# Open-frame inspection ROV: product brief

**Who and why**
- Our crews inspect dams, bridge piers and water tanks. A small tethered vehicle replaces most diver visits.
- We build and repair our own field equipment, and need 20 a year.

**Where it works**
- Fresh and brackish water to 50 m, sealed to IP68.
- Holds station in a 0.5 m/s current with 50 m of tether lying across it.
- Moves in every direction and holds any pitch or roll.
- Rises by itself in fresh water if power fails.

**What it carries**
- A camera that looks 40° up and down, a scanning sonar with a clear all-round view, and 5,000 lm of light.
- A tool weighing 1 kg in water. Our tools run on 14.8 V, up to 3 A.

**Size and handling**
- At most 800 mm long, 750 wide and 450 high, tether fitting included.
- At most 28 kg; two people lift it.
- A hook or sling at any one lifting point carries 240 N.
- Survives 5 g knocks, and a 100 N push on the sonar.

**Tether**
- Our stock tether: 6 mm, two wires, data only, up to 300 m, never bent tighter than 20 mm radius.
- It hauls the dead vehicle in, and up, with 240 N.

**Duty and service**
- One hour's diving per charge in still water at 0.2 m/s, lights on.
- Recharges within 8 hours from our 24 V deck supply, with no housing opened.
- Thrusters, lamps and sonar are changed at the waterside with hand tools, with no housing opened.

**Cost**
- Build cost of US$9,000 each, sonar included.
- At most US$3,000 of tooling for the whole product.

**Making**
- Our shop turns, mills, saws, welds and assembles. Local suppliers offer sheet metal work, casting, moulding, extrusion, composites, printing, coating and circuit boards.

## Design

**1. What the brief loads**

- 50 m of water is 5 bar on every housing.
- A vehicle near 24 kg gives 240 N at the tether and at any lifting point.
- The loaded power hull, about 8 kg, gives 400 N at 5 g.
- Current: taking the front as a 0.674 × 0.407 m box with a drag coefficient of 1.2, 0.5 m/s gives 41 N. Fifty metres of 6 mm tether add 45 N. I need 86 N with the bow to the current, and about 98 N on a diagonal, where the box is wider.

**2. Eight thrusters, to hold both pitch and roll**

Four level thrusters with two vertical ones would control either pitch or roll, not both. I use four level ones at 45° and four vertical ones.

- From a bought flooded motor with a 76 mm propeller I expect 51 N ahead and 40 N astern at 16 V. Level thrust is (2 × 51 + 2 × 40) × 0.707 = 129 N along or across the vehicle. On a diagonal only two thrusters push, with 51 + 40 = 91 N.
- In pitch, 182 N at 180 mm gives 33 N·m. Buoyancy sits an estimated 32 mm above the centre of gravity, so the vehicle rights itself with at most 240 × 0.032 = 7.7 N·m.
- An ideal 51 N jet through the 78 mm throat round a 40 mm hub takes 97 W. The motor gives 0.45 N·m at 3,500 rpm, or 165 W.
- The shaft runs in flanged plain bushes wetted by the water, so there is no shaft seal. The flange sees 51 N on 75 mm², 0.7 MPa.

The vertical thrusters hang outside the side plates, in guard wings. Enclosing them would move the plates from 224 mm to about 330 mm off centre and enlarge every cross plate, for much the same overall width.

**3. Two housings, to stay under 450 mm**

The power unit is 166 × 56 mm in section. A round housing for it needs a 175 mm bore, about 187 mm outside. With the camera tube and sonar stacked above, the vehicle would stand 510 mm high.

A flat hull, 220 × 84 mm, brings it to 407 mm. It carries the batteries low. A separate 114 mm acrylic tube above it carries camera and computer, and shows any water inside without being opened. The sonar stands on top, above everything else.

**4. A flat hull that water tries to fold**

- The shells are 6 mm 5052. A 3 mm web on the centre line halves the span: 0.5 × 107² / 12 / 6 = 80 MPa as a fixed-ended strip, nearer 90 with the corners' give. Without the web the same sum gives 318 MPa, past yield.
- Twenty hulls a year use 6.5 m of section, too little for an extrusion die. So each is two bent halves welded to milled end frames.
- The covers seal on O-rings, and outside pressure presses them shut.

**5. A frame that comes apart round the core**

Two bulkheads hold the tube and floats. Side plates, a bottom frame, cradles and deck plates close round them, all laser cut from 3 mm 6061-T6. Sheet HDPE would resist corrosion, but yields near 25 MPa. The hub under a lifting ridge sees an estimated 190 MPa when the vehicle hangs from one side.

**6. Lift and trim**

Six closed aluminium tubes, 70 mm square, displace about 1.4 litres each. Foam would lift more per kilogram. The tubes stand knocks better, and bedded in both bulkheads they also brace them. Two foam blocks on the hull add 1.9 litres.

Four steel weights of 0.25 kg in water sit on a pad amidships. A 1 kg tool takes their place and their eight M5 holes, so the weight in water stays the same.

**7. Hauling by a data tether**

- The tether takes three turns at 25 mm radius round a swinging thimble. At a friction of 0.15, 240 × e^(−0.15 × 6π) leaves 14 N for three cable ties. The plug sees only slack.
- The thimble is shackled to a 20 × 12 mm rail across the stern. At the eye's hole, 240 × 448 / 4 on 360 mm³ gives 75 MPa.

**8. Power, sight and leads**

- Two 14.8 V, 10 Ah packs hold 296 Wh. Each supplies four thrusters through its own cut-off and fuses. The right one also feeds the tool socket, through a 4 A fuse.
- Lamps take 60 W and electronics about 17 W. Using 80% of the charge leaves 160 Wh for an hour's thrust.
- Charging at 2 A through a capped socket takes about six hours, an estimate.
- Tilting the camera takes under 0.01 N·m; the micro servo is rated at 0.06. The sonar is bought with its own drive.
- Every outside lead ends in a keyed plug. The cable ways are slotted, so a unit comes off with its plug on.

**9. Making at 20 a year**

The tooling limit rules out moulds: one for the duct alone would use it up.

- Frame plates, sleds, tray: laser-cut 6061, with hand-met edges broken on the frame.
- Hull shells and lamp brackets: laser-cut and bent 5052. The hull web is cut from the same alloy and stays flat.
- Angles, posts, blocks, stern rail, weights, floats: sawn stock, drilled or tapped where needed.
- Hull frames, covers, dome ring and its spacer, end plate: milled 6061. Tube flanges: turned, then drilled and tapped. Camera tube: cast acrylic, its ends faced and bored. Float caps: milled ABS.
- Ducts, motor bases, noses, propellers, thimble, cages: printed PA12, which allows hollow walls.
- Bought: motors, bushes, sonar, lamps, dome, camera, servo, computer, autopilot, modem, controllers, packs, connectors, seals, anodes and fasteners.

The wetted aluminium pieces that we make are anodised. Threads on hull and frame are masked, so that three zinc anodes protect them in brackish water; in fresh water zinc does little.

**10. Assembly and service**

1. Build and pot the thrusters.
2. Weld the hull, face its ends, anodise and pressure-test it.
3. Join hull, bulkheads, floats and camera tube; add the arch trusses.
4. Add side plates, bottom frame, cradles, decks, lamps and sonar.
5. Wire both sleds to the rear cover, and the tray to the end plate; slide each in as one unit.
6. Plug in the leads, fit packs and front cover, then stern rail and tether.
7. Vacuum-test both housings, and trim in fresh water.

The power unit draws out astern under the rail. The electronics need the rail's four screws out first.

**11. Check against the brief**

- Depth 50 m, IP68: the hull's walls see 90 MPa, and 5052-H32 yields at 160. Beside the end welds it softens to about 65, so the stress there must be worked out before release. The floats' 3 mm walls see about 0.5 × 67² / 12 / 1.5 = 125 MPa, against 170 for 6063-T6. Floats and both housings are to be tested.
- Current: 129 N against 86 N with the bow to it. Missed on a diagonal, with 91 N against about 98, so the pilot turns the vehicle into the current. Is that enough for the crews, or are stronger thrusters wanted? To be tested, since the frame disturbs the jets and thrust falls with pack voltage.
- All directions, any attitude: met on thrust, 33 against 7.7 N·m.
- Rising unpowered: 0.1 to 0.4 kg of lift estimated; to be tested. Brackish water needs extra ballast.
- Camera: met, 40° up and down. It tilts 45° both ways. With the dome straight on the tube's flange, the hull's front edge would lie 80 mm ahead of the tilt axis and 59 mm below it, and hide the centre of the picture beyond 36° down; 40° allows 59 / tan 40° = 70 mm. So an 11 mm spacer ring brings dome and camera forward. The edge lies 69 mm ahead, and hides the centre only beyond 40.5°.
- Sonar clear all round: met, as its window starts 379 mm up and the frame ends at 324. Light: met, 4 × 1,500 = 6,000 lm against 5,000.
- Tool: 1 kg and 14.8 V are met, the latter at a capped socket in the rear cover. A 3 A fuse may blow at the tool's 3 A, so the socket's is 4 A (3 / 0.75), with plug and wires to suit; a steady 3 A is to be tested. The socket has two poles, so the deck supply's four-pole plug doesn't fit it. A matching plug for the tool's lead has to be bought with the socket; the model leaves it out.
- Size: met, at 715 mm of 800 long with the thimble pulled straight, 674 of 750 wide, 407 of 450 high.
- Mass: the program's spec gives 22 kg; a sum of the pieces and the water displaced both come nearer 24. Under 28 either way; to be weighed.
- Lifting: missed. The lifting points are the two ridges, which have an estimated margin of 1.26 for a steady lift. A jolt could use that up and drop the vehicle, so thicker hubs must be worked out, to lifting gear's margin, and tested. Plain bolts hold the wings' middle tongues, since eyes there would take a 5 mm cord but no hook.
- Knocks of 5 g: the deck plates see 28 MPa; the whole is to be tested.
- Push on the sonar: 100 N at its top, 92 mm above the saddle's screws, over 55 mm puts 167 N on an 1,100 N band. The printed saddle is to be tested, also with a push from the side.
- Tether: 25 mm bends against 20, met; the 240 N haul is to be tested on the printed thimble, and upward on the eye bolt.
- One hour's diving, and charging within 8 hours: to be tested.
- Waterside changes: met; each thruster has four screws and a plug, each lamp two screws and a plug. The sonar's steel band has to be cut and a new one fitted.
- Cost: not costed. Laser-cut plates, sawn stock and printed parts serve it. Tooling needs no mould or extrusion die, but its fixtures aren't costed either.

Known weak spots: wings and feelers bend at about 50 N, so they are no handles. Two lifters will still grab them, with 120 N each, so both must be 6 mm thick: 50 × (6 / 3)² = 200 N. The 3 mm deck plates that hold them, and the taller slots that the wings' tongues need in the hubs, are still to be checked for that lift. Changing a pack means 24 screws. Bush wear and the printed propellers' thrust are unproven.

Open points, none yet in the model that follows:
- Holding up release: hubs, wings and feelers with their deck plates, and foam to float the added weight; also the sums for the hull's end welds, the build cost and the tooling.
- For the crews to answer before release: the thrust on a diagonal.

design.py (build123d, millimetres) builds the pieces and their assembly, and ends with product, the parts list, where each made piece names the folder of its shop programs. Its other words: bodies: what moves as one, the first standing still; joins: how the copies of a body hold; joints: a tree, each at 0 in the pose drawn; holds_by: the pair that keeps a setting, or hand, or load; cables: drawn only; order: each copy with the way it comes from, and how far; show: about six seconds of the product at work; slack: loose by nature, but captive; yearly: how many are made in a year; spec: the ratings, loads, sizes and flows of such a product; drives: what moves each axis; tools: tool points with their payload; balances: it walks, flies, swims or balances. Part 1 of 4:

FILE: design.py
"""Open-frame inspection ROV: eight thrusters, a tilting camera and a scanning sonar. The dome faces -y; right is +x, as seen from ahead."""

import math
from functools import cache

from build123d import *


# ---- Holes for screws
M2_5_CLEAR, M3_CLEAR, M4_CLEAR, M5_CLEAR, M6_CLEAR = 2.7, 3.4, 4.5, 5.5, 6.6
PILOT, FINE_PILOT = 2.3, 1.7  # for 2.9 and 2.2 thread-forming screws
INSERT_D, INSERT_L = 4, 5  # M3 heat-set insert
CLINCH_HOLE, CLINCH_SHANK, CLINCH_D, CLINCH_H = 5.4, 0.9, 7.9, 2  # M4 self-clinching nut
LEAD_IN = 0.5
EDGE_BREAK, WING_BREAK = 0.3, 0.25  # machined on the cut edges that a hand meets, and not drawn; less on the wings, whose rings narrow to 3

# ---- Frame
T = 3  # all frame plates
EASE = 1  # radius in the corners of the lattices' windows
SIDE_X = 224  # inner face of the side plates
BOTTOM_Z, DECK_Z = 10, 210  # undersides
BOTTOM_TOP, DECK_TOP = BOTTOM_Z + T, DECK_Z + T
POST, POST_Y, POST_SCREW_Z, POST_THREAD = 20, 180, (48, 162), 11
POST_X, POST_L = SIDE_X - POST / 2, DECK_Z - BOTTOM_TOP
ANGLE_SHORT, ANGLE_LONG, ANGLE_L, SHORT_HOLE, LONG_HOLE = 15, 20, 16, 8, 12  # the holes are staggered, so that the two nuts pass each other
SIDE_EDGE = [(0, 311), (195, 256), (264, 226), (273, 190), (270, 178)]  # from the ridge to under the nose
TOE_Y, TOE_Z, RIDGE_R, SIDE_NOSE_R = 231, 32, 60, 10
OUTER_LEG, INNER_LEG = (305, 91, 100, 13), (280, 103, 116, 12)  # centre y and z, radius, width
TONGUE_W, END_TONGUE = 13, (204, 240)  # the middle tongue is narrow, for it pierces the hub that carries the lifting ridge
WING_EDGE = [(294, 243), (337, 197), (337, 155), (322, 128), (262, 72), (244, 30)]
WING_HOLE_R, WING_BAND, WING_BRACE = 51, 7, [(239, 20), (231, 121)]
DECK_X, DECK_Y = 72, (200, 243)
FEELER_X, FEELER_W, FEELER_Y, FEELER_SCREW_Y, FEELER_DROP = 212, 14, (204, 316), (212, 232), 10
EYE_D, EYE_WIRE, EYE_SHANK, EYE_COLLAR = 36, 6, 35, 2
WING_BOLT_X, WING_BLOCK, WING_BLOCK_SCREW, WING_BLOCK_THREAD = 215.5, (16, 36, 12), (11, 206), 11  # y and z of its screws
CRADLE_Y, CRADLE_RIM, KEEL_X, CRADLE_TAB_X, CRADLE_TAB_W = 206, 4, 36, 82, 18  # inner face
REAR_CRADLE_ROOM, REAR_CRADLE_RIM = 4, 8  # round the rear cover, which is drawn out through it
EDGING, EDGING_LIP, SILL_PAD_L, SILL_PAD_SQUEEZE = 1, 2.5, 90, 0.1  # rubber U-section on the edges that bear the hull and the camera tube
CROSS_Y = 95
WEIGHT, WEIGHT_X, WEIGHT_THREAD = (40, 25, 36), 13.5, 11  # 0.25 kg in water
TOOL_Y, TOOL_PAD_L, WEIGHT_PITCH = 0, 84, 42
WEIGHTS = [(x, TOOL_Y + y) for x in (WEIGHT_X, -WEIGHT_X) for y in (WEIGHT_PITCH / 2, -WEIGHT_PITCH / 2)] + [(0, CROSS_Y)]  # the four on the tool pad give way to the payload
WEIGHT_SCREWS = [(x, y + s * WEIGHT[0] / 4) for x, y in WEIGHTS for s in (1, -1)]
ANODE_D, ANODE_H, ANODE_Y, HULL_ANODE = 30, 15, POST_Y, (26, 15, 8)  # one on the keel and two on the hull, on seats that are masked from the anodising
BULKHEAD_Y, BULKHEAD_X, BULKHEAD_TOP, BULKHEAD_ANGLE_Z = 125, 220, 324, 204  # inner face
BULKHEAD_FACE = BULKHEAD_Y + T
TAB_H, TAB_GAP = 8, 0.15  # the bulkheads' tabs in the side plates
WAY_X, WAY_Z, WAY_D, WAY_SLOT, GROMMET_D, GROMMET_LIP = (138, 152, 166, 180), 152, 9, 6.5, 13, 1.5  # cable holes, slotted for leads with plugs on
SONAR_WAY, SONAR_SLOT = (53, 312), 5  # slotted up to the top edge, so the sonar comes off with its plug on
PERFORATION_D, PERFORATIONS = 4, [(15, 318), (15, 309), (49, 301), (50, 287)]
STANDOFF_L = 25
TRUSS_Y = BULKHEAD_FACE + STANDOFF_L  # inner face
TRUSS_Z, TRUSS_BAR, TRUSS_POSTS, ARCH_R = (221, 260), 4, (58, 95, 118, 144, 167, 190), (56.5, 77)
TRUSS_FOOT_Z, ARCH_STANDOFF = 226, (55, 293)
TRUSS_BRACKET = (35, 20, 14)  # legs and width
KEEPER_W, KEEPER_Z = 31, (248, 319)  # its two screws

# ---- Floats
FLOAT, FLOAT_R, FLOAT_WALL, FLOAT_PITCH, FLOAT_X, FLOAT_Z = 70, 14, 3, 74.5, 96, 280
FLOATS = [(FLOAT_X, FLOAT_Z), (FLOAT_X + FLOAT_PITCH, FLOAT_Z), (FLOAT_X + FLOAT_PITCH, FLOAT_Z - FLOAT_PITCH)]
KEEPER_X = FLOAT_X + FLOAT_PITCH / 2
CAP_H, CAP_EDGE, CAP_SPIGOT, CAP_GLUE, CAP_RECESS, CAP_RECESS_R, CAP_RECESS_DEPTH, CAP_BLEND = 10, 5, 8, 0.3, 44, 8, 5, 3
SLIDE_GAP, HULL_GAP = 0.25, 0.4  # beside the flats of the camera tube's rings and at the floats' ends, and round the hull's machined frame, in the plates that hold them
FLOAT_GAP, FLOAT_WINDOW_R, SHELL_GAP = 0.75, 13.5, 1.5  # round the floats as extruded, and round the hull's shells as bent and welded
FLOAT_L = 2 * (TRUSS_Y - SLIDE_GAP - CAP_H)
FOAM, FOAM_X = (72, 244, 54), 96  # on the hull, under the inner floats: it carries the payload's ballast

# ---- Lower hull
HULL_W, HULL_H, HULL_R, HULL_Z, HULL_FRONT = 220, 84, 15, 146, -235
HULL_WALL = 6
FRAME_L, FRAME_WALL, FRAME_SPIGOT, OPENING_R, FRAME_LEAD_IN = 26, 14, 4, 12, 3
WELD_LAND, WELD_BEVEL, BACKING_GAP = 1, 30, 0.5  # every seam of the hull is a 60 degree V, welded right through; the frames' spigots back the roots
BEVEL_DEPTH = HULL_WALL - WELD_LAND
BEVEL_W = BEVEL_DEPTH * math.tan(math.radians(WELD_BEVEL))
OPENING_W, OPENING_H = HULL_W - 2 * FRAME_WALL, HULL_H - 2 * FRAME_WALL
COVER_T, PLUG_GAP, FRONT_PLUG, REAR_PLUG = 6, 0.2, 17, 4
RECESS_W, RECESS_H, RECESS_R, RECESS_DEPTH = 176, 40, 12, 17
COVER_EDGE, COVER_PITCH, COVER_CORNER_X, COVER_THREAD = 6, 20, 90, 8
COVER_SCREWS = [(x, s * (HULL_H / 2 - COVER_EDGE)) for s in (1, -1) for x in (-COVER_CORNER_X, *range(-3 * COVER_PITCH, 4 * COVER_PITCH, COVER_PITCH), COVER_CORNER_X)]
COVER_SCREWS += [(s * (HULL_W / 2 - COVER_EDGE), y) for s in (1, -1) for y in (-COVER_PITCH, 0, COVER_PITCH)]
FACE_CORD, FACE_GROOVE_W, FACE_GROOVE_DEPTH, HULL_SEAL_OUT = 2, 2.7, 1.5, 3.3  # O-ring face gland
HULL_REAR = 154
SHELL_Y = (HULL_FRONT + COVER_T + FRAME_L, HULL_REAR - COVER_T - FRAME_L)
SHELL_L = SHELL_Y[1] - SHELL_Y[0]
HULL_FOOT_X, HULL_FOOT_THREAD, HULL_FOOT_AT = CRADLE_TAB_X, 9.5, HULL_REAR - COVER_T - BULKHEAD_FACE - LONG_HOLE  # M4 in the top and the bottom of each frame
HULL_TOP, HULL_BLOCK_Y, HULL_BLOCK_THREAD, HULL_WASHER_T = HULL_Z + HULL_H / 2, -HULL_FRONT - COVER_T - HULL_FOOT_AT, 8.5, 1.6
PORT_D, PORT_PITCH, PORT_HEX, PORT_H, PORT_THREAD = 10.2, 21, 6, 18, 18  # M10 x 1.5 bulkhead fittings
PORT_SEAL_D, PORT_CORD, PORT_GROOVE_W, PORT_GROOVE_DEPTH = 12.5, 1.5, 2.1, 1.15
BARREL_D, BARREL_TOP, CONTACTS_D, CONTACTS_L, SLEEVE_D, SLEEVE_Z, PLUG_END = 12, 16, 8, 6, 16, (11, 22), 38  # M12 x 1 underwater connectors
SLEEVE_FLATS, SLEEVE_HEX, KNOB_TOP, KNOB_GRIP, FLUTES = 13, 5, 38, 14, 10  # a plug takes a slotted socket key; the charge cap and the switch are turned by hand
PORT_Y = (-5, 18)
HULL_PORTS = [(column * PORT_PITCH, y) for y in PORT_Y for column in range(-4, 5)]
SLED_W, SLED_X, SLED_TOP, SLED_PLAY = 80, 43, 124.5, 0.5
SHELF, SHELF_SCREW_X = (2 * SLED_X + SLED_W, 5, 12), 30  # on the rear cover, for the sleds
PACK, PACK_FRONT, PACK_PAD = (65, 152, 38), -200, (50, 30, 17)  # the pad is squeezed to 12
PACK_BACK = PACK_FRONT + PACK[1]
FUNNEL_Y, FUNNEL_L, FUNNEL_LIP = HULL_FRONT + COVER_T + FRONT_PLUG + SLED_PLAY, 20, 0.7
CAGE_FRONT = FUNNEL_Y + FUNNEL_L
CAGE_WALL, CAGE_PLAY, CAGE_STOP, CAGE_BACK, CAGE_SCREW_X, CAGE_SCREW_Y = 2, 0.5, 9, 7, 36.5, (-184, -50)
SLED_Y = (CAGE_FRONT + SLED_PLAY, HULL_REAR - COVER_T - REAR_PLUG - SLED_PLAY)
DOCK_Z, DOCK_FLANGE, DOCK_BODY, DOCK_SOCKET, DOCK_HOLES, DOCK_POLES, PIN_D, PIN_L = 29, (44, 17, 3), (24, 13, 9), (21, 10), 34, 11, 4.5, 13.5  # XT120 panel plug
POWER_BOARD, POWER_HOLES, POWER_Y = (76, 100), (68, 92), 30
ESC, ESC_PITCH, ESC_Y = (17, 32, 7), 19, 100
ESC_X = [(k - 1.5) * ESC_PITCH for k in range(4)]
PACK_LEAD, ESC_PLUG_Y, LAMP_PLUGS, TOOL_PLUG, LINK_PLUG = (7, -34), 36, [(32, -1), (32, -8)], (32, -19), (-32, -7)  # on the power board
PACK_LEAD_HOLE, SWITCH_PLUG, CHARGE_PLUG, THERMISTOR_PLUG, SENSE_PLUG, FLOOR_PLUG = 4.4, (-26, -45), (32, -29.5), (-16.5, -45), (-19, 45), (19, 45)
FLOOR_PROBE, HULL_FLOOR = (90, 105), HULL_Z - HULL_H / 2 + HULL_WALL
BOARD_T, BOARD_LIFT = 1.6, 6

# ---- Camera tube
TUBE_Z, TUBE_D = 247, 114
TUBE_WALL, TUBE_BORE, TUBE_BORE_L, CAST_GAP = 8, 102, 24, 0.5  # the cast tube's ends are bored for the seals
TUBE_NOTCH, LINER_ARC = 44, 310  # it slides through a rubber liner in each bulkhead
LIP_D, LIP_T, FLANGE_BORE, SPIGOT_L, SPIGOT_GAP, FLANGE_LEAD_IN = 116, 6, 84, 22, 0.2, 2
TUBE_L = 2 * (TRUSS_Y - LIP_T)
RADIAL_CORD, RADIAL_GROOVE_D, RADIAL_GROOVE_W, RADIAL_GROOVE_AT = 3, 97.3, 4, (7, 15)  # O-ring piston gland
FACE_SEAL_D = 91
RING_D, RING_T, RING_FLATS, RING_PCD = 112, 9, 109, 106
DOME_SPACER = 11  # brings dome and camera forward, so that the camera looks 40 degrees down past the hull
DOME_R, DOME_WALL, DOME_FLANGE_D, DOME_FLANGE_T, DOME_NECK = 46, 4, 98.6, 4, 6
RING_BORE, RING_SEAT_D = 2 * DOME_R + 0.6, DOME_FLANGE_D + 0.4
END_PORT_R = 26
TRAY_PCD, TRAY_THREAD, PILLAR_L, PILLAR_STUD = 76, 5, 25, 4  # the tray hangs on the end plate, and comes out with it
TRAY_W, TRAY_TOP, TRAY_END = 60, 238, TRUSS_Y - PILLAR_L
TRAY_RING_D, TRAY_RING_BORE, TRAY_RING_T, LEDGE_L, LEDGE_H, LEDGE_SCREW = FLANGE_BORE - 0.6, 69, 6, 16, 9, (23, 10)
FRONT_RING_Y = SPIGOT_L - TUBE_L / 2 - TRAY_RING_T  # in the front flange's bore
COMPUTER, COMPUTER_HOLES, COMPUTER_Y, USB_PLUG_L = (56, 85), (49, 58), -46, 32  # Raspberry Pi pattern
CARD, CARD_OUT = (11, 15, 1), 2.5  # microSD; it draws out ahead, short of the camera mount
MODEM, MODEM_HOLES, MODEM_Y = (47, 65), (39, 57), -62
INTERFACE_BOARD, INTERFACE_HOLES, INTERFACE_Y = (56, 84), (48, 76), 66
SUPPLY_PLUG, SONAR_PLUG, MODEM_PLUG, PROBE_PLUG = (0, 35), (16, 25), (-16, 25), (20, 8)  # on the interface board
COMPUTER_PLUG, PILOT_PLUG, SERVO_PLUG = (-15, -30), (12, -30), (-3, -30)
AUTOPILOT, AUTOPILOT_Y = (40, 68, 16), 80
TILT_Y, TILT_RANGE = -166, 45
MOUNT_T, MOUNT_FOOT, MOUNT_SCREW_X, MOUNT_SCREW_Y = 6, (30, 22, 4), 9.5, FRONT_RING_Y + LEDGE_SCREW[1]
SERVO_CASE, SERVO_EARS, SERVO_EAR_T, SERVO_HOLES = (22.8, 12.2), 32.3, 2.5, 27.8
SERVO_UP, SERVO_DOWN, SERVO_AXIS, SERVO_COLLAR, SPLINE_D, SPLINE_H = 6.8, 15.9, 6.1, 4, 4.8, 3
SERVO_MID = SERVO_AXIS - SERVO_CASE[0] / 2
SPLINE_TOP = SERVO_UP + SERVO_COLLAR + SPLINE_H
HORN_D, HORN_REACH, HORN_W, HORN_T, HORN_TOP, CHEEK_TOP = 7, 14, 4.5, 1.5, SPLINE_TOP + 1, 17
CAMERA, CAMERA_HOLES, CAMERA_SEAT = 32, 28, 21

# ---- Thruster, along z from the duct's inlet, its pad toward +x
DUCT_L, DUCT_R, THROAT_R, OUTLET_R, OUTLET_BORE_R, HUB_R, PROPELLER_R = 42, 49, 39, 45.5, 43.5, 20, 38
DUCT_WALL, VENT_D, VENT_Z = 1.6, 2.5, 34  # duct, cones and hub are hollow; vents let their air out and their water drain
TAIL_Z, NOSE_Z, NOSE_SEAM = (31, 67), (-43, -14), -21
TAIL_WAIST, VANE_T, DUCT_SEAM_Z, DUCT_SEAM = (13, 52), 2.6, 11.5, 0.5
TAIL_RIB = [(18, 40), (22, 40), (14.5, 52), (3, 64.5), (12, 52), (15.5, 46.5)]  # radius and z
PAD_X, PAD_W, PAD_Z, PAD_PITCH = 52, 28, 23.5, 19  # four M3 on a 19 mm square
ARM_W, ARM_FOOT_W, ARM_R, ARM_Z, ARM_SCREW_Z, ARM_SCREW_SEAT = 4.5, 8, 43.8, (1.5, 10), 6, 46.3
HUB_FLOOR, HUB_BORE_R, BEARING_TUBE_D, BEARING_TUBE_L, STATOR_Z = 5, 6.3, 10.8, 19, (3, 17)
NOSE_SCREW_R, NOSE_SCREW_SEAT, NOSE_LIP_R, NOSE_LIP_H, PRINT_GAP = 13.5, NOSE_SEAM - 5, 18.3, 1, 0.3
LEAD_D, JACKET_IN, CORE_D, CORES_D = 6, 12, 2.3, 5  # three 16 AWG cores; two diameters of the jacket lie in resin
POT_R, POT_W, POT_ARC, POT_Z = 12.2, 9.2, (45, 135), (NOSE_SEAM + 0.5, -1.5)  # the trough in which the lead is spliced to the stator's tails and potted
HOLLOW_ARC, GRIP_POST_H, GRIP_TIE_W, GRIP_TIE_T = (215, 290), 5, 2.5, 1  # a pocket that lightens the hub; the post that the jacket is tied to
SHAFT_D, BUSH_D, BUSH_L, BUSH_FLANGE, BUSH_FLANGE_D, END_PLAY, COLLAR_L = 5, 7, 5, 1, 11, 0.2, 5.5
STATOR_D, STATOR_BORE, MAGNET_BORE, ROTOR_D, ROTOR_END, PROPELLER_END, PROPELLER_SCREW_R = 28, 11.1, 29, 36, 25, 28, 9.5
COLLAR_Z = -HUB_FLOOR - BUSH_FLANGE - END_PLAY - COLLAR_L / 2
BLADE_PITCH, BLADE_Z = 70, 19
BLADE = [(16, 20, 3.4), (23, 29, 2.8), (31, 35, 2.2), (39, 24, 1.6)]  # radius, chord, thickness
VERTICAL_X, VERTICAL_Y, VERTICAL_Z = SIDE_X + T + PAD_X, 180, 205
OUTLET_X, OUTLET_Y, HORIZONTAL_Z, VECTOR_ANGLE = 139, 220, BOTTOM_TOP + PAD_X, 45

# ---- Lamps, sonar and tether
LAMP_LEAD_D, SONAR_LEAD_D = 5, 4.5
LAMP_D, LAMP_L, BEZEL_D, BEZEL_L, LAMP_GLAND, LAMP_SCREWS, SADDLE_T = 34, 64, 38, 8, 10, (16, 46), 7  # screws from the front face
WINDOW_D, WINDOW_T, REFLECTOR_D, REFLECTOR_FLOOR, LED_D, BEZEL_SCREW_R, BEZEL_EAR_R, LAMP_SEAM = 30, 3, 29, 10, 10, 17.5, 2.5, 0.5
LOW_LAMP = (SIDE_X + T + SADDLE_T + LAMP_D / 2, -211, 35)
TOP_LAMP, LAMP_UP, LAMP_DOWN = (176, -265, 246), 18, 12  # and how far it tilts
LAMP_FOOT, LAMP_FOOT_H, LAMP_FOOT_Y, LAMP_FOOT_PITCH, BRACKET_T = 36, 9, 224, 20, 2
BRACKET_W, BRACKET_X, BRACKET_Z = 32, LAMP_D / 2 + SADDLE_T, DECK_TOP + LAMP_FOOT_H
PIVOT_WASHER_T, WAVE_T = 1, 0.5
BRACKET_EAR = [(28, 7), (35, 22), (28, 41), (19, 40), (10, 31), (-11, 31), (-16, 25)]  # forward and up from its base
SONAR_Y, SONAR_Z, SONAR_D, SONAR_CAP_D, SONAR_STEPS, SONAR_PITCH, SONAR_BLEND = -95, 326, 67, 77, (41, 53, 81), 30, 3
SONAR_SADDLE, SONAR_SCREW, SONAR_FLOOR = (56, 64), (6, 315), 5
BAND_Y, BAND_W, BAND_T, BAND_RISE = -70, 7.9, 0.5, 4  # round the camera tube and through the saddle
TETHER_D, TIE_W, TIE_T = 6, 3.6, 1.2
RAIL, RAIL_Y, RAIL_Z, RAIL_PITCH, RAIL_THREAD = (20, 12), 255.5, 207, 11, 11  # across the stern, over the power unit's way out
SHACKLE_D, SHACKLE_JAW, SHACKLE_L, SHACKLE_DROOP = 5, 10, 20, 30  # from the pin's axis to the inside of the bow; degrees below level, as it hangs
SHACKLE_W, SHACKLE_PIN_L = SHACKLE_JAW + 2 * SHACKLE_D, 28
WRAP_R, WRAP_TURNS, DRUM_WALL, THIMBLE_RIM = 25, 3, 4, (31, 3)  # the tether's turns on the thimble leave 14 N of 240 to the ties
LUG_T, LUG_R, LUG_REACH, WRAP_PLAY = 9, 8, 40, 2

UP = (Align.CENTER, Align.CENTER, Align.MIN)
DOWN = (Align.CENTER, Align.CENTER, Align.MAX)
CORNERS = [(1, 1), (-1, 1), (-1, -1), (1, -1)]


# ======== Helpers for sketches and places


def polar(radius, degrees, centre=(0, 0)):
    return centre[0] + radius * math.cos(math.radians(degrees)), centre[1] + radius * math.sin(math.radians(degrees))


def left_and_right(points):
    return [(s * x, y) for x, y in points for s in (1, -1)]


def square_of(width, length):
    return [(sx * width / 2, sy * length / 2) for sx, sy in CORNERS]


def struts(width, *paths):
    """Adds a round-ended strut along each leg of each path to the open sketch."""
    for path in paths:
        for a, b in zip(path, path[1:]):
            with Locations(Location(((a[0] + b[0]) / 2, (a[1] + b[1]) / 2), math.degrees(math.atan2(b[1] - a[1], b[0] - a[0])))):
                SlotCenterToCenter(math.dist(a, b), width)


def bosses(radius, points, mode=Mode.ADD):
    with Locations(*points):
        Circle(radius, mode=mode)


def holes(diameter, points):
    bosses(diameter / 2, points, Mode.SUBTRACT)


def patch(*corners, mode=Mode.ADD):
    """Adds a polygon, whichever way round its corners are listed."""
    turn = sum(a[0] * b[1] - b[0] * a[1] for a, b in zip(corners, corners[1:] + corners[:1]))
    Polygon(*(corners if turn > 0 else corners[::-1]), align=None, mode=mode)


def hoop(centre, radius, width):
    with BuildSketch() as ring:
        bosses(radius + width / 2, [centre])
        holes(2 * radius - width, [centre])
    return ring.sketch


def eased(sketch, radius=EASE):
    """A lattice with its windows' sharp corners rounded, and without the windows too small to cut."""
    windows = [wire for wire in sketch.face().inner_wires() if Face(wire).area / wire.length > T / 4]
    return Face(sketch.face().outer_wire(), [wire.offset_2d(-radius).offset_2d(radius) for wire in windows])


def place(origin, z=(0, 0, 1), x=None):
    return Plane(origin, x_dir=x, z_dir=z).location


def mirrored(origin, z=(0, 0, 1), x=None, corners=CORNERS):
    """A place, and its images across the two middle planes."""
    flip = lambda v, sx, sy: v and (sx * v[0], sy * v[1], v[2])
    return [place(flip(origin, *s), flip(z, *s), flip(x, *s)) for s in corners]


def within(frames, *places):
    return [frame * p for frame in frames for p in places]


FRONT, REAR = CORNERS[2:], CORNERS[:2]
HALF_TURNS = [Location(), Rot(0, 0, 180)]
OVER = Rot(180, 0, 0)
FLOW = {(sx, sy): Vector(*polar(1, 90 * sy + sx * sy * VECTOR_ANGLE)) for sx, sy in CORNERS}
VERTICAL = mirrored((VERTICAL_X, VERTICAL_Y, VERTICAL_Z), x=(-1, 0, 0))
HORIZONTAL = [place(Vector(sx * OUTLET_X, sy * OUTLET_Y, HORIZONTAL_Z) - FLOW[sx, sy] * DUCT_L, FLOW[sx, sy], (0, 0, -1)) for sx, sy in CORNERS]
PAD_HOLES = [place((PAD_X, y, PAD_Z + z), (1, 0, 0)) for y, z in square_of(PAD_PITCH, PAD_PITCH)]


# ======== Frame

RAIL_SCREWS = [(RAIL_Y + s * RAIL_PITCH / 2, RAIL_Z) for s in (1, -1)]


def make_side_plate():
    """Drawn with x along the vehicle and y up."""
    with BuildSketch() as blank:
        with BuildLine():
            Polyline((TOE_Y, TOE_Z), (TOE_Y, 0), (0, 0), *SIDE_EDGE)
            RadiusArc(SIDE_EDGE[-1], (TOE_Y, TOE_Z), -(OUTER_LEG[2] - OUTER_LEG[3] / 2))
        make_face()
        fillet(blank.vertices().filter_by(lambda v: v.X > TOE_Y + 1), SIDE_NOSE_R)
        fillet(blank.vertices().filter_by(lambda v: v.X > 200 and v.Y < TOE_Z + 1), 5)
    with BuildSketch() as half:
        for y, z, radius, width in (OUTER_LEG, INNER_LEG):
            add(hoop((y, z), radius, width) & Pos(0, 105) * Rectangle(600, 200, mode=Mode.PRIVATE))
        patch((0, 288), (159, 245), (159, DECK_Z), (201, DECK_Z), (201, 241), (252, 218), (252, DECK_Z), (262, 186), (250, 172), (290, 160), (290, 320), (0, 320))  # top chord, thruster pad, nose
        patch((0, DECK_Z - 12), (270, DECK_Z - 12), (270, DECK_TOP - 0.3), (0, DECK_TOP - 0.3))  # deck beam
        patch((0, 0), (240, 0), (240, 30), (223, 30), (223, 8), (0, 8))  # sole and toe
        struts(8, [(0, 118), (200, 8)], [(0, 98), (170, 4.5)], [(0, 118), (178, 205)], [(0, 98), (220, 205)])  # doubled cross
        struts(12, [(0, 197), (163, 104)], [(8, 212), (66, 277)])
        struts(11, [(163, 104), (76, 58)])
        struts(18, [(0, 205), (0, 295)], [(0, 99), (0, 117)])
        struts(12, [(-LOW_LAMP[1] - s, LOW_LAMP[2]) for s in LAMP_SCREWS])
        bosses(23, [(0, 205)])
        bosses(7, [(POST_Y, z) for z in POST_SCREW_Z])
        struts(ANGLE_L + 1, [(BULKHEAD_Y - LONG_HOLE, BULKHEAD_ANGLE_Z), (BULKHEAD_FACE, BULKHEAD_ANGLE_Z)])
        add(blank.sketch, mode=Mode.INTERSECT)
        mirror(about=Plane.YZ)
    with BuildPart() as plate:
        with BuildSketch() as outline:
            add(eased(half.sketch))
            fillet(outline.vertices().sort_by(Axis.Y)[-1], RIDGE_R)
            holes(M5_CLEAR, left_and_right([(POST_Y, z) for z in POST_SCREW_Z]))
            holes(M4_CLEAR, left_and_right([(BULKHEAD_Y - LONG_HOLE, BULKHEAD_ANGLE_Z), WING_BLOCK_SCREW]) + RAIL_SCREWS)
            holes(M3_CLEAR, left_and_right([(VERTICAL_Y + y, VERTICAL_Z + PAD_Z + z) for y, z in square_of(PAD_PITCH, PAD_PITCH)]))
            holes(M3_CLEAR, left_and_right([(-LOW_LAMP[1] - s, LOW_LAMP[2]) for s in LAMP_SCREWS]))
            with Locations((0, DECK_TOP + T / 2)):
                Rectangle(TONGUE_W + 0.5, T + 0.5, mode=Mode.SUBTRACT)  # for the wing's middle tongue
            with Locations(*left_and_right([(BULKHEAD_Y + T / 2, BULKHEAD_ANGLE_Z)])):
                Rectangle(T + 2 * TAB_GAP, TAB_H + 2 * TAB_GAP, mode=Mode.SUBTRACT)
        extrude(amount=T)
    return plate.part


def make_bottom_frame():
    pad = [tuple((HORIZONTAL[0] * hole).position)[:2] for hole in PAD_HOLES]
    centre = tuple(sum(v) / 4 for v in zip(*pad))
    rail, knee = SIDE_X - 7, (165, CROSS_Y)
    with BuildSketch() as quarter:
        struts(14, [(rail, 0), (rail, POST_Y)])
        struts(10, [(0, CROSS_Y), (rail, CROSS_Y)], [(0, POST_Y), (KEEL_X, POST_Y)], [(rail, 0), knee], [(KEEL_X, 0), knee])
        struts(POST, [knee, centre, (POST_X, POST_Y)])  # these take the thruster's tipping moment
        struts(10, [(KEEL_X, 0), (KEEL_X, CRADLE_Y - SHORT_HOLE)])
        with Locations((POST_X, POST_Y)):
            RectangleRounded(POST, POST + 4, 2)
        with Locations((KEEL_X, CRADLE_Y - ANGLE_SHORT)):
            RectangleRounded(ANGLE_L, 2 * ANGLE_SHORT, 2)
        with Locations(centre):
            RectangleRounded(38, 38, 4)
        Rectangle(SIDE_X, 2 * OUTLET_Y, align=Align.MIN, mode=Mode.INTERSECT)
        mirror(about=Plane.YZ)
        mirror(about=Plane.XZ)
        with Locations(WEIGHTS[-1]):
            RectangleRounded(WEIGHT[1], WEIGHT[0], 2)
        with Locations((0, TOOL_Y)):
            Rectangle(2 * KEEL_X, TOOL_PAD_L)
        bosses(ANODE_D / 2, [(0, ANODE_Y)])
    everywhere = lambda points: [(sx * x, sy * y) for x, y in points for sx, sy in CORNERS]
    with BuildPart() as frame:
        with BuildSketch():
            add(eased(quarter.sketch))
            holes(M5_CLEAR, everywhere([(POST_X, POST_Y)]) + WEIGHT_SCREWS + [(0, ANODE_Y)])
            holes(M4_CLEAR, everywhere([(KEEL_X, CRADLE_Y - SHORT_HOLE)]))
            holes(M3_CLEAR, everywhere(pad))
        extrude(amount=T)
    return frame.part


def make_deck_plate():
    heel, toe = TRUSS_Y + T + 0.5, POST_X - 16
    with BuildPart() as deck:
        with BuildSketch() as outline:
            patch((DECK_X, DECK_Y[0]), (toe - 14, DECK_Y[0]), (toe, DECK_Y[0] - 14), (toe, heel), (SIDE_X, heel), (SIDE_X, DECK_Y[1]), (DECK_X, DECK_Y[1]))
            fillet(outline.vertices(), 2)
            holes(M5_CLEAR, [(POST_X, POST_Y)])
            holes(M4_CLEAR, [(CRADLE_TAB_X, CRADLE_Y + T + LONG_HOLE), *[(FEELER_X, y) for y in FEELER_SCREW_Y]])
            holes(M3_CLEAR, [(TOP_LAMP[0] + s * LAMP_FOOT_PITCH / 2, LAMP_FOOT_Y) for s in (1, -1)])
        extrude(amount=T)
    return deck.part


def make_wing():
    root, duct = SIDE_X + T + 0.2, (VERTICAL_X, VERTICAL_Y)
    with BuildSketch() as blank:
        edge = [(root, WING_EDGE[0][1]), *WING_EDGE]
        patch(*edge, *[(x, -y) for x, y in edge[::-1]])
        fillet(blank.vertices().filter_by(lambda v: v.X > root + 1 and abs(v.Y) > 190), 12)
        fillet(blank.vertices().filter_by(lambda v: v.X > root + 1 and abs(v.Y) < 160), 45)
    with BuildSketch() as half:
        add(blank.sketch - offset(blank.sketch, -WING_BAND, mode=Mode.PRIVATE))
        bosses(WING_HOLE_R + WING_BAND, [duct])
        struts(WING_BAND, [(root, 122), (292, 106)])
        add(blank.sketch, mode=Mode.INTERSECT)
        patch((root - 1, 30), (root + 8, 30), (root + 8, 116), (root - 1, 116), mode=Mode.SUBTRACT)  # the guard stands clear of the side plate
        struts(WING_BAND, WING_BRACE)
        patch((root, 0), (244, 0), (244, 30), (root, 30))
        holes(2 * WING_HOLE_R, [duct])
        with Locations((root, VERTICAL_Y)):
            Rectangle(24, PAD_W + 8, mode=Mode.SUBTRACT)
        patch((FEELER_X - 9, END_TONGUE[0]), (root + 1, END_TONGUE[0]), (root + 1, END_TONGUE[1]), (FEELER_X - 9, END_TONGUE[1]))
        patch((WING_BOLT_X - 8.5, 0), (root + 1, 0), (root + 1, TONGUE_W / 2), (WING_BOLT_X - 8.5, TONGUE_W / 2))
        Rectangle(400, 300, align=Align.MIN, mode=Mode.INTERSECT)
        mirror(about=Plane.XZ)
    with BuildPart() as wing:
        with BuildSketch():
            add(eased(half.sketch))
            holes(M4_CLEAR, [(FEELER_X, s * y) for y in FEELER_SCREW_Y for s in (1, -1)])
            holes(M6_CLEAR, [(WING_BOLT_X, 0)])
        extrude(amount=T)
    return wing.part


TRUSS_STANDOFFS = left_and_right([(POST_X, TRUSS_FOOT_Z), (KEEPER_X, KEEPER_Z[0]), ARCH_STANDOFF])


def make_bulkhead():
    """Carries the floats, the camera tube and the hull."""
    sill = HULL_Z - HULL_H / 2 - SHORT_HOLE
    with BuildPart() as bulkhead:
        with BuildSketch() as outline:
            edge = [(BULKHEAD_X, BULKHEAD_TOP), (BULKHEAD_X, 166), (196, 141), (126, 141), (119, 134), (119, 106), (100, sill - 9)]
            patch(*edge, *[(-x, z) for x, z in edge[::-1]])
            fillet(outline.vertices(), 6)
            with Locations((0, BULKHEAD_ANGLE_Z)):  # shoulders and tabs that place it in the side plates
                Rectangle(2 * SIDE_X, ANGLE_L)
                Rectangle(2 * (SIDE_X + T), TAB_H)
            chamfer(outline.vertices().filter_by(lambda v: abs(v.X) > SIDE_X + 1), LEAD_IN)
            with Locations(*left_and_right(FLOATS)):
                RectangleRounded(FLOAT + 2 * FLOAT_GAP, FLOAT + 2 * FLOAT_GAP, FLOAT_WINDOW_R, mode=Mode.SUBTRACT)
            with Locations((0, HULL_Z)):
                RectangleRounded(HULL_W + 2 * SHELL_GAP, HULL_H + 2 * SHELL_GAP, HULL_R + SHELL_GAP, mode=Mode.SUBTRACT)
            holes(TUBE_D + 2 * EDGING, [(0, TUBE_Z)])
            with Locations((0, TUBE_Z - TUBE_D / 2)):
                Rectangle(TUBE_NOTCH, 12, mode=Mode.SUBTRACT)  # no web between hull and tube
            with Locations(*left_and_right([(94, 217)])):
                RectangleRounded(68, 42, 6, mode=Mode.SUBTRACT)
            with Locations(*left_and_right([(BULKHEAD_X - 7.5, z) for z in (250, 270, 290, 309)])):
                SlotOverall(16, 4, rotation=90, mode=Mode.SUBTRACT)
            holes(WAY_D, left_and_right([SONAR_WAY, *[(x, WAY_Z) for x in WAY_X]]))
            with Locations(*left_and_right([(x, WAY_Z) for x in WAY_X])):
                Rectangle(WAY_SLOT, 2 * WAY_D, align=(Align.CENTER, Align.MAX), mode=Mode.SUBTRACT)
            holes(M4_CLEAR, left_and_right([(SIDE_X - SHORT_HOLE, BULKHEAD_ANGLE_Z), (HULL_FOOT_X, sill)]))
            holes(M3_CLEAR, TRUSS_STANDOFFS + left_and_right([(KEEPER_X, KEEPER_Z[1]), SONAR_SCREW]))
        extrude(amount=T)
        with BuildSketch() as lattice:  # over the tube's shoulders
            for s in (1, -1):
                patch((s * 22, 319), (s * 22, 305), (s * 38, 319))
                patch((s * 27, 303), (s * 44, 293), (s * 43, 317))
            fillet(lattice.vertices(), EASE)
            bosses(PERFORATION_D / 2, left_and_right(PERFORATIONS))
        extrude(amount=T, mode=Mode.SUBTRACT)
    return bulkhead.part


def make_rear_bulkhead():
    with BuildPart() as bulkhead:
        add(make_bulkhead())
        with BuildSketch():  # the sonar's lead drops in from above
            with Locations(SONAR_WAY):
                Rectangle(SONAR_SLOT, 2 * WAY_D, align=(Align.CENTER, Align.MIN))
        extrude(amount=T, mode=Mode.SUBTRACT)
    return bulkhead.part


def make_arch_truss():
    axis, bar = (0, TUBE_Z), TRUSS_BAR
    low, high = TRUSS_Z[0] + bar / 2, TRUSS_Z[1] - bar / 2
    inner, outer = ARCH_R[0] + bar / 2, ARCH_R[1] - bar / 2
    shoulder, end = polar(ARCH_R[1], 40, axis), SIDE_X - 0.5
    with BuildSketch() as blank:
        with BuildLine():
            RadiusArc((0, TUBE_Z + ARCH_R[1]), shoulder, ARCH_R[1])
            TangentArc((KEEPER_X, TRUSS_Z[1]), shoulder, tangent=(-1, 0))
            Polyline((KEEPER_X, TRUSS_Z[1]), (end, TRUSS_Z[1]), (end, TRUSS_Z[0]), (0, TRUSS_Z[0]), (0, TUBE_Z + ARCH_R[1]))
        make_face()
        mirror(about=Plane.YZ)
    with BuildSketch() as half:
        add(blank.sketch - offset(blank.sketch, -bar, mode=Mode.PRIVATE))
        bosses(ARCH_R[0] + bar, [axis])
        spokes = (90, 73, 56, 39)
        struts(bar - 1, *[[polar(inner, a, axis), polar(outer, a, axis)] for a in spokes], *[[polar(inner, a, axis), polar(outer, b, axis)] for a, b in zip(spokes, spokes[1:])])
        first, second, *rest = TRUSS_POSTS
        struts(bar, [(first, low), (first, 294)], [(first, 265), (second, 265)], [(second, low), (second, 266)], *[[(x, low), (x, high + 1)] for x in rest])
        struts(bar - 0.5, [(first, low), (second, 265)], [(first, 265), (second, low)], *[[(a, low), (b, high)] for a, b in zip([second, *rest], rest)])
        patch((rest[-1], low), (end, low), (end, high), (rest[-1], high))  # end panel
        bosses(5, TRUSS_STANDOFFS)
        struts(10, [(KEEPER_X, KEEPER_Z[0]), (KEEPER_X, high)])
        add(blank.sketch, mode=Mode.INTERSECT)
        Rectangle(400, 400, align=Align.MIN, mode=Mode.INTERSECT)
        mirror(about=Plane.YZ)
    with BuildSketch() as opening:  # its flats keep the camera tube from turning
        bosses(ARCH_R[0], [axis])
        Rectangle(RING_FLATS + 2 * SLIDE_GAP, 1000, mode=Mode.INTERSECT)
    with BuildPart() as truss:
        with BuildSketch() as outline:
            add(eased(half.sketch, 0.6))
            add(opening.sketch, mode=Mode.SUBTRACT)
            fillet(outline.vertices().filter_by(lambda v: abs(v.X) < ARCH_R[0] and v.Y < TRUSS_Z[0] + 0.1), EASE)
            holes(M3_CLEAR, TRUSS_STANDOFFS)
        extrude(amount=T)
    return truss.part


def make_float_keeper():
    x, (low, high) = (KEEPER_W - TRUSS_BAR) / 2, KEEPER_Z
    with BuildSketch() as lattice:
        struts(TRUSS_BAR, [(-x, low), (-x, high + 2), (x, high + 2), (x, low), (-x, low)])
        struts(TRUSS_BAR - 0.5, [(-x, low), (x, high + 2)], [(x, low), (-x, high + 2)])
        bosses(5, [(0, z) for z in KEEPER_Z])
    with BuildPart() as keeper:
        with BuildSketch():
            add(eased(lattice.sketch, 0.6))
            holes(M3_CLEAR, [(0, z) for z in KEEPER_Z])
        extrude(amount=T)
    return keeper.part


def cradle_plate(room, rim):
    floor, side = HULL_Z - HULL_H / 2 - room, HULL_W / 2 + room + rim
    with BuildSketch() as blank:
        with BuildLine():
            Polyline((KEEL_X + 7, BOTTOM_Z), (0, BOTTOM_Z), (0, floor + 8), (side - 2, floor + 8), (side - 6, floor - 2))
            ThreePointArc((side - 6, floor - 2), (64, 66), (KEEL_X + 7, BOTTOM_Z))
        make_face()
    with BuildSketch() as half:
        add(blank.sketch)
        with BuildLine():
            Polyline((KEEL_X + 5, 50), (KEEL_X + 5, floor - 5), (86, floor - 5))
            ThreePointArc((86, floor - 5), (60, 76), (KEEL_X + 5, 50))
        make_face(mode=Mode.SUBTRACT)
        mirror(about=Plane.YZ)
        with Locations((0, HULL_Z)):
            RectangleRounded(2 * side, HULL_H + 2 * (room + rim), HULL_R + room + rim)
        with Locations(*left_and_right([(CRADLE_TAB_X, DECK_Z)])):
            Rectangle(CRADLE_TAB_W, 24, align=(Align.CENTER, Align.MAX))
        for z0, z1 in ((22, 33), (39, floor - 5)):
            with Locations((0, (z0 + z1) / 2)):
                Rectangle(2 * KEEL_X - 11, z1 - z0, mode=Mode.SUBTRACT)
    with BuildPart() as cradle:
        with BuildSketch():
            add(eased(half.sketch))
            with Locations((0, HULL_Z)):
                RectangleRounded(HULL_W + 2 * (room + HULL_GAP), HULL_H + 2 * (room + HULL_GAP), HULL_R + room + HULL_GAP, mode=Mode.SUBTRACT)
            holes(M4_CLEAR, left_and_right([(KEEL_X, BOTTOM_TOP + LONG_HOLE), (CRADLE_TAB_X, DECK_Z - SHORT_HOLE)]))
        extrude(amount=T)
    return cradle.part


SILL_Z = HULL_Z - HULL_H / 2 - EDGING + SILL_PAD_SQUEEZE


def make_cradle():
    with BuildPart() as cradle:
        add(cradle_plate(0, CRADLE_RIM))
        with BuildSketch():  # the seat of the hull's pad
            with Locations((0, SILL_Z)):
                Rectangle(SILL_PAD_L + 1, 2 * EDGING, align=(Align.CENTER, Align.MIN))
        extrude(amount=T, mode=Mode.SUBTRACT)
    return cradle.part


def make_rear_cradle():
    """Wider, and open at the top: the rear cover and the end plate are drawn out through it."""
    with BuildPart() as cradle:
        add(cradle_plate(REAR_CRADLE_ROOM, REAR_CRADLE_RIM))
        with BuildSketch():
            with Locations((0, DECK_Z)):
                Rectangle(2 * CRADLE_TAB_X - CRADLE_TAB_W, HULL_H)
        extrude(amount=T, mode=Mode.SUBTRACT)
    return cradle.part


def make_feeler():
    with BuildPart() as feeler:
        with BuildSketch():
            with Locations((0, sum(FEELER_Y) / 2)):
                RectangleRounded(FEELER_W, FEELER_Y[1] - FEELER_Y[0], 5)
            holes(M4_CLEAR, [(0, y) for y in FEELER_SCREW_Y])
        extrude(amount=T)
    return feeler.part


def make_post():
    with BuildPart() as post:
        Box(POST, POST, POST_L, align=UP)
        with Locations(OVER, Pos(0, 0, POST_L), *[place((POST / 2, 0, z - BOTTOM_TOP), (1, 0, 0)) for z in POST_SCREW_Z]):
            tapped(5, POST_THREAD)
    return post.part


def angle_section(first, second, length):
    with BuildPart() as angle:
        with BuildSketch():
            patch((0, 0), (first, 0), (first, T), (T, T), (T, second), (0, second))
        extrude(amount=length / 2, both=True)
    return angle.part


SHORT_SEAT, LONG_SEAT = place((SHORT_HOLE, T, 0), (0, 1, 0)), place((T, LONG_HOLE, 0), (1, 0, 0))  # inside an angle


def make_angle():
    with BuildPart() as angle:
        add(angle_section(ANGLE_SHORT, ANGLE_LONG, ANGLE_L))
        with Locations(SHORT_SEAT, LONG_SEAT):
            Hole(CLINCH_HOLE / 2, T)
    return angle.part


def make_truss_bracket():
    with BuildPart() as bracket:
        add(angle_section(*TRUSS_BRACKET))
        with Locations(place((POST_Y - TRUSS_Y - T, T, 0), (0, 1, 0))):
            Hole(M5_CLEAR / 2, T)
        with Locations(place((T, TRUSS_FOOT_Z - DECK_TOP, 0), (1, 0, 0))):
            Hole(M3_CLEAR / 2, T)
    return bracket.part


def make_wing_block():
    """Holds the wing's middle tongue to the side plate; the nut hangs under it, where a socket fits."""
    with BuildPart() as block:
        Box(*WING_BLOCK, align=(Align.MAX, Align.CENTER, Align.MAX))
        with Locations((WING_BOLT_X - SIDE_X, 0)):
            Hole(M6_CLEAR / 2)
        with Locations(*[place((0, s * WING_BLOCK_SCREW[0], WING_BLOCK_SCREW[1] - DECK_TOP), (1, 0, 0)) for s in (1, -1)]):
            tapped(4, WING_BLOCK_THREAD)
    return block.part


HULL_BLOCK_SEAT = place((0, HULL_BLOCK_Y - CRADLE_Y - T, DECK_Z - SHORT_HOLE - HULL_TOP), (0, 1, 0))


def make_hull_block():
    """Clamped between a deck plate and the hull's front frame, and screwed to the cradle: the deck takes the hull's fore-and-aft load in its own plane."""
    with BuildPart() as block:
        with Locations((0, HULL_BLOCK_SEAT.position.Y)):
            Box(POST, POST, DECK_Z - HULL_TOP, align=(Align.CENTER, Align.MAX, Align.MIN))
        Hole(M4_CLEAR / 2)
        with Locations(HULL_BLOCK_SEAT):
            tapped(4, HULL_BLOCK_THREAD)
    return block.part


def make_stern_rail():
    """Carries the tether's eye on the centre line, at the height of the vehicle's drag."""
    with BuildPart() as rail:
        Box(2 * SIDE_X, *RAIL)
        with Locations(*mirrored((SIDE_X, RAIL_PITCH / 2, 0), (1, 0, 0))):
            tapped(4, RAIL_THREAD)
        with Locations(Plane.XZ):
            Hole(M6_CLEAR / 2)
    return rail.part


def make_trim_weight():
    with BuildPart() as weight:
        Box(*WEIGHT, align=UP)
        with Locations(*[Pos(s * WEIGHT[0] / 4, 0) * OVER for s in (1, -1)]):
            tapped(5, WEIGHT_THREAD)
    return weight.part


# ======== Floats


def make_float_tube():
    with BuildPart() as tube:
        with BuildSketch():
            RectangleRounded(FLOAT, FLOAT, FLOAT_R)
            offset(amount=-FLOAT_WALL, mode=Mode.SUBTRACT)
        extrude(amount=FLOAT_L / 2, both=True)
    return tube.part


def make_float_cap():
    step = FLOAT_WALL + CAP_GLUE
    with BuildPart() as cap:
        with BuildSketch():
            RectangleRounded(FLOAT, FLOAT, FLOAT_R)
        extrude(amount=CAP_H)
        fillet(cap.edges().group_by(Axis.Z)[-1], CAP_EDGE)
        with BuildSketch():
            RectangleRounded(FLOAT - 2 * step, FLOAT - 2 * step, FLOAT_R - step)
        extrude(amount=-CAP_SPIGOT)
        chamfer(cap.edges().group_by(Axis.Z)[0], LEAD_IN)
        with BuildSketch(Plane.XY.offset(CAP_H)):
            RectangleRounded(CAP_RECESS, CAP_RECESS, CAP_RECESS_R)
        extrude(amount=-CAP_RECESS_DEPTH, mode=Mode.SUBTRACT)
        fillet(cap.faces().sort_by(Axis.Z)[-1].inner_wires()[0].edges(), CAP_BLEND)
    return cap.part


def make_float_bedding():
    """A bead of sealant that takes up a float's play in its window."""
    with BuildPart() as bead:
        with BuildSketch():
            RectangleRounded(FLOAT + 2 * FLOAT_GAP, FLOAT + 2 * FLOAT_GAP, FLOAT_WINDOW_R)
            RectangleRounded(FLOAT, FLOAT, FLOAT_R, mode=Mode.SUBTRACT)
        extrude(amount=T)
    return bead.part


def make_foam_block():
    """Rigid closed-cell PVC foam of 100 kg/m3, which crushes at 2 MPa."""
    with BuildPart() as block:
        Box(*FOAM, align=UP)
    return block.part


# ======== Lower hull: x across, y up, z out of the hull


def opening(grow=0.0, mode=Mode.ADD):
    RectangleRounded(OPENING_W + 2 * grow, OPENING_H + 2 * grow, OPENING_R + grow, mode=mode)


def bevel(end):
    """Cuts the weld bevel round an end face of the open part."""
    chamfer(end.outer_wire().edges(), BEVEL_DEPTH, BEVEL_W, reference=end)

def make_hull_shell():
    """Half of the hull, bent from plate and bevelled all round; z is up. The beads fill the bevels and are dressed flush, and aren't drawn"""
    with BuildPart() as shell:
        with BuildSketch(Plane.XZ):
            with Locations((0, HULL_H / 2)):
                RectangleRounded(HULL_W, HULL_H, HULL_R)
        extrude(amount=SHELL_L / 2, both=True)
        for end in (0, -1):
            bevel(shell.faces().sort_by(Axis.Y)[end])
        with BuildSketch(Plane.XZ):
            with Locations((0, HULL_H / 2)):
                RectangleRounded(HULL_W - 2 * HULL_WALL, HULL_H - 2 * HULL_WALL, HULL_R - HULL_WALL)
                seam = [(HULL_W / 2 - BEVEL_DEPTH, 0), (HULL_W / 2, -BEVEL_W), (HULL_W / 2, HULL_H)]
                patch(*seam, *[(-x, z) for x, z in seam[::-1]])
        extrude(amount=SHELL_L / 2, both=True, mode=Mode.SUBTRACT)
    return shell.part


def make_hull_web():
    """Props the shells apart against the water."""
    with BuildPart() as web:
        with BuildSketch():
            Rectangle(SHELL_L - 2 * (FRAME_SPIGOT + 1), HULL_H - 2 * HULL_WALL)
        extrude(amount=T)
    return web.part


SPIGOT_IN = HULL_WALL + BACKING_GAP
HULL_FEET = mirrored((HULL_FOOT_X, HULL_H / 2, -HULL_FOOT_AT), (0, 1, 0))


def make_hull_frame():
    with BuildPart() as frame:
        with BuildSketch():
            RectangleRounded(HULL_W, HULL_H, HULL_R)
        extrude(amount=-FRAME_L)
        bevel(frame.faces().sort_by(Axis.Z)[0])
        with BuildSketch(Plane.XY.offset(-FRAME_L)):
            RectangleRounded(HULL_W - 2 * SPIGOT_IN, HULL_H - 2 * SPIGOT_IN, HULL_R - SPIGOT_IN)
        extrude(amount=-FRAME_SPIGOT)
        chamfer(frame.edges().group_by(Axis.Z)[0], LEAD_IN)
        with BuildSketch():
            opening()
        extrude(amount=-FRAME_L - FRAME_SPIGOT, mode=Mode.SUBTRACT)
        chamfer(frame.faces().sort_by(Axis.Z)[-1].inner_wires()[0].edges(), LEAD_IN)
        chamfer(frame.faces().sort_by(Axis.Z)[0].inner_wires()[0].edges(), FRAME_LEAD_IN)  # leads the cages in
        with BuildSketch():
            opening(HULL_SEAL_OUT + FACE_GROOVE_W / 2)
            opening(HULL_SEAL_OUT - FACE_GROOVE_W / 2, Mode.SUBTRACT)
        extrude(amount=-FACE_GROOVE_DEPTH, mode=Mode.SUBTRACT)
        with Locations(*COVER_SCREWS):
            tapped(3, COVER_THREAD)
        with Locations(*HULL_FEET):
            tapped(4, HULL_FOOT_THREAD)
    return frame.part


def cover_blank(plug):
    with BuildPart() as cover:
        with BuildSketch():
            RectangleRounded(HULL_W, HULL_H, HULL_R)
            holes(M3_CLEAR, COVER_SCREWS)
        extrude(amount=COVER_T)
        chamfer(cover.faces().sort_by(Axis.Z)[-1].outer_wire().edges(), LEAD_IN)
        with BuildSketch():
            opening(-PLUG_GAP)
        extrude(amount=-plug)
        chamfer(cover.edges().group_by(Axis.Z)[0], LEAD_IN)
    return cover.part


def make_front_cover():
    """It fits either way up."""
    with BuildPart() as cover:
        add(cover_blank(FRONT_PLUG))
        with BuildSketch(Plane.XY.offset(COVER_T)):
            RectangleRounded(RECESS_W, RECESS_H, RECESS_R)
        extrude(amount=-RECESS_DEPTH, mode=Mode.SUBTRACT)
    return cover.part


SHELF_Y = SLED_TOP - HULL_Z + SHELF[1] / 2
SHELF_SCREWS = left_and_right([(SLED_X + s * SHELF_SCREW_X, -REAR_PLUG - SHELF[2] / 2) for s in (1, -1)])


def make_rear_cover():
    """Both sleds are screwed under its shelf, so all that is in the hull is wired on the bench and slides in as one."""
    with BuildPart() as cover:
        add(cover_blank(REAR_PLUG))
        with Locations(*HULL_PORTS):
            Hole(PORT_D / 2)
        with BuildSketch(Plane.XY.offset(-REAR_PLUG)):
            with Locations((0, SHELF_Y)):
                RectangleRounded(*SHELF[:2], 2)
        extrude(amount=-SHELF[2])
        with Locations(*[place((x, SLED_TOP - HULL_Z, z), (0, -1, 0)) for x, z in SHELF_SCREWS]):
            Hole(1.5, SHELF[1])
    return cover.part


def make_hull_seal():
    with BuildPart() as seal:
        with BuildSketch(mode=Mode.PRIVATE) as line:
            opening(HULL_SEAL_OUT)
        with BuildSketch(Plane.YZ):
            bosses(FACE_CORD / 2, [(OPENING_H / 2 + HULL_SEAL_OUT, 0)])
        sweep(path=line.wire())
    return seal.part


CAGE_SCREWS = left_and_right([(CAGE_SCREW_X, y) for y in CAGE_SCREW_Y])
SLED_SCREWS = left_and_right([(SHELF_SCREW_X, HULL_REAR - COVER_T + SHELF_SCREWS[0][1])])
POWER_POSTS = [(x, POWER_Y + y) for x, y in square_of(*POWER_HOLES)]


def pack_windows(mode=Mode.ADD):
    with Locations((0, (CAGE_FRONT + PACK_BACK) / 2)):
        with GridLocations(0, 68, 1, 2):
            RectangleRounded(50, 58, 5, mode=mode)


def make_sled():
    with BuildPart() as sled:
        with BuildSketch():
            with Locations((0, sum(SLED_Y) / 2)):
                RectangleRounded(SLED_W, SLED_Y[1] - SLED_Y[0], 3)
            pack_windows(Mode.SUBTRACT)
            holes(M3_CLEAR, CAGE_SCREWS + SLED_SCREWS)
            holes(2.5, POWER_POSTS)  # tapped
        extrude(amount=T)
    return sled.part


DOCK = place((0, PACK_BACK + CAGE_STOP, DOCK_Z), (0, -1, 0), (1, 0, 0))
DOCK_SCREWS, DOCK_PINS = left_and_right([(DOCK_HOLES / 2, 0)]), left_and_right([(DOCK_POLES / 2, 0)])


def make_pack_cage():
    """The pack slides in from the bow, through a funnel and onto the plug in the back wall. The funnel fills the height of the hull's frame, which holds the sled's end up and down."""
    width, height, back = PACK[0] + 2 * CAGE_PLAY, CAGE_WALL + PACK[2] + CAGE_PLAY, PACK_BACK + CAGE_STOP + CAGE_BACK
    mouth, on_sled = Plane.XZ.offset(-CAGE_FRONT), (Align.CENTER, Align.MIN)
    with BuildPart() as cage:
        with BuildSketch(mouth):
            Rectangle(width + 2 * CAGE_WALL, height + CAGE_WALL, align=on_sled)
        extrude(amount=CAGE_FRONT - back)
        fillet(cage.edges().filter_by(Axis.Y).group_by(Axis.Z)[-1], CAGE_WALL)
        for grow, end in ((0, PACK_BACK), (-16, PACK_BACK + CAGE_STOP)):  # the step stops the pack
            with BuildSketch(mouth):
                with Locations((0, CAGE_WALL)):
                    Rectangle(width + grow, height - CAGE_WALL, align=on_sled)
            extrude(amount=CAGE_FRONT - end, mode=Mode.SUBTRACT)
        with BuildSketch(mouth):
            with Locations((0, HULL_Z - SLED_TOP)):
                RectangleRounded(SLED_W, OPENING_H - 2 * PLUG_GAP, CAGE_WALL)
        extrude(amount=FUNNEL_L)
        with BuildSketch(mouth):
            with Locations((0, CAGE_WALL)):
                Rectangle(width, height - CAGE_WALL, align=on_sled)
        with BuildSketch(mouth.offset(FUNNEL_L)):
            with Locations((0, HULL_Z - SLED_TOP)):
                Rectangle(SLED_W - 2 * CAGE_WALL, OPENING_H - 2 * (PLUG_GAP + FUNNEL_LIP))
        loft(mode=Mode.SUBTRACT)
        with BuildSketch(Plane.XY.offset(height)):
            pack_windows()
        extrude(amount=height, both=True, mode=Mode.SUBTRACT)
        with Locations(*[Pos(x, y) * OVER for x, y in CAGE_SCREWS]):
            Cylinder(3.4, 10, align=DOWN)
            Hole(PILOT / 2, 8)
        with BuildSketch(Plane(DOCK)):
            Rectangle(DOCK_BODY[0] + 0.6, DOCK_BODY[1] + 0.6)
            bosses(PILOT / 2, DOCK_SCREWS)
        extrude(amount=-CAGE_BACK, mode=Mode.SUBTRACT)
    return cage.part


# ======== Camera tube: z along it, out of the tube

RING_SCREWS = [polar(RING_PCD / 2, 30 + 60 * k) for k in range(6)]
TRAY_SCREWS = [polar(TRAY_PCD / 2, a) for a in (60, 120, 240, 300)]
END_PORTS = [polar(END_PORT_R, 30 + 60 * k) for k in range(6)] + [(0, 0)]


def make_camera_tube():
    with BuildPart() as tube:
        Cylinder(TUBE_D / 2, TUBE_L)
        Hole(TUBE_D / 2 - TUBE_WALL)
        with Locations(Pos(0, 0, TUBE_L / 2), Pos(0, 0, -TUBE_L / 2) * OVER):
            CounterSinkHole(TUBE_BORE / 2, TUBE_BORE / 2 + 2 * LEAD_IN, TUBE_BORE_L, 90)
    return tube.part


def make_tube_flange():
    with BuildPart() as flange:
        Cylinder(LIP_D / 2, LIP_T, align=UP)
        Cylinder(TUBE_BORE / 2 - SPIGOT_GAP, SPIGOT_L, align=DOWN)
        chamfer(flange.edges().group_by(Axis.Z)[0], 2 * LEAD_IN)
        Hole(FLANGE_BORE / 2)
        chamfer(flange.faces().sort_by(Axis.Z)[0].inner_wires()[0].edges(), FLANGE_LEAD_IN)  # leads the tray's ring in
        for depth in RADIAL_GROOVE_AT:
            with BuildSketch(Plane.XY.offset(-depth)):
                add(hoop((0, 0), RADIAL_GROOVE_D / 2 + 2, 4))
            extrude(amount=RADIAL_GROOVE_W / 2, both=True, mode=Mode.SUBTRACT)
        with BuildSketch(Plane.XY.offset(LIP_T)):
            add(hoop((0, 0), FACE_SEAL_D / 2, FACE_GROOVE_W))
        extrude(amount=-FACE_GROOVE_DEPTH, mode=Mode.SUBTRACT)
        with Locations(*[(x, y, LIP_T) for x, y in RING_SCREWS]):
            Hole(1.5, LIP_T)
    return flange.part


def end_disc():
    with BuildSketch() as disc:
        Circle(RING_D / 2)
        Rectangle(RING_FLATS, RING_D + 1, mode=Mode.INTERSECT)
        holes(M3_CLEAR, RING_SCREWS)
    return disc.sketch


def make_dome_ring():
    with BuildPart() as ring:
        extrude(end_disc(), amount=RING_T)
        Hole(RING_BORE / 2)
        Cylinder(RING_SEAT_D / 2, DOME_FLANGE_T, align=UP, mode=Mode.SUBTRACT)
    return ring.part


def make_dome_spacer():
    """Lies between flange and dome ring; its flats sit in the front truss."""
    with BuildPart() as spacer:
        extrude(end_disc(), amount=DOME_SPACER)
        Hole(FLANGE_BORE / 2)
        with BuildSketch(Plane.XY.offset(DOME_SPACER)):
            add(hoop((0, 0), FACE_SEAL_D / 2, FACE_GROOVE_W))
        extrude(amount=-FACE_GROOVE_DEPTH, mode=Mode.SUBTRACT)
    return spacer.part


def make_end_plate():
    with BuildPart() as plate:
        extrude(end_disc(), amount=RING_T)
        with Locations(*END_PORTS):
            Hole(PORT_D / 2)
        with Locations(*[Pos(x, y) * OVER for x, y in TRAY_SCREWS]):
            tapped(3, TRAY_THREAD)
    return plate.part


def make_dome():
    with BuildPart() as dome:
        with BuildSketch(Plane.XZ):
            with Locations((0, DOME_NECK)):
                Circle(DOME_R)
            Rectangle(DOME_R + 5, DOME_R + DOME_NECK + 1, align=Align.MIN, mode=Mode.INTERSECT)
            Rectangle(DOME_R, DOME_NECK, align=Align.MIN)
            Rectangle(DOME_FLANGE_D / 2, DOME_FLANGE_T, align=Align.MIN)
            holes(2 * (DOME_R - DOME_WALL), [(0, DOME_NECK)])
            Rectangle(DOME_R - DOME_WALL, DOME_NECK, align=Align.MIN, mode=Mode.SUBTRACT)
        revolve(axis=Axis.Z)
    return dome.part
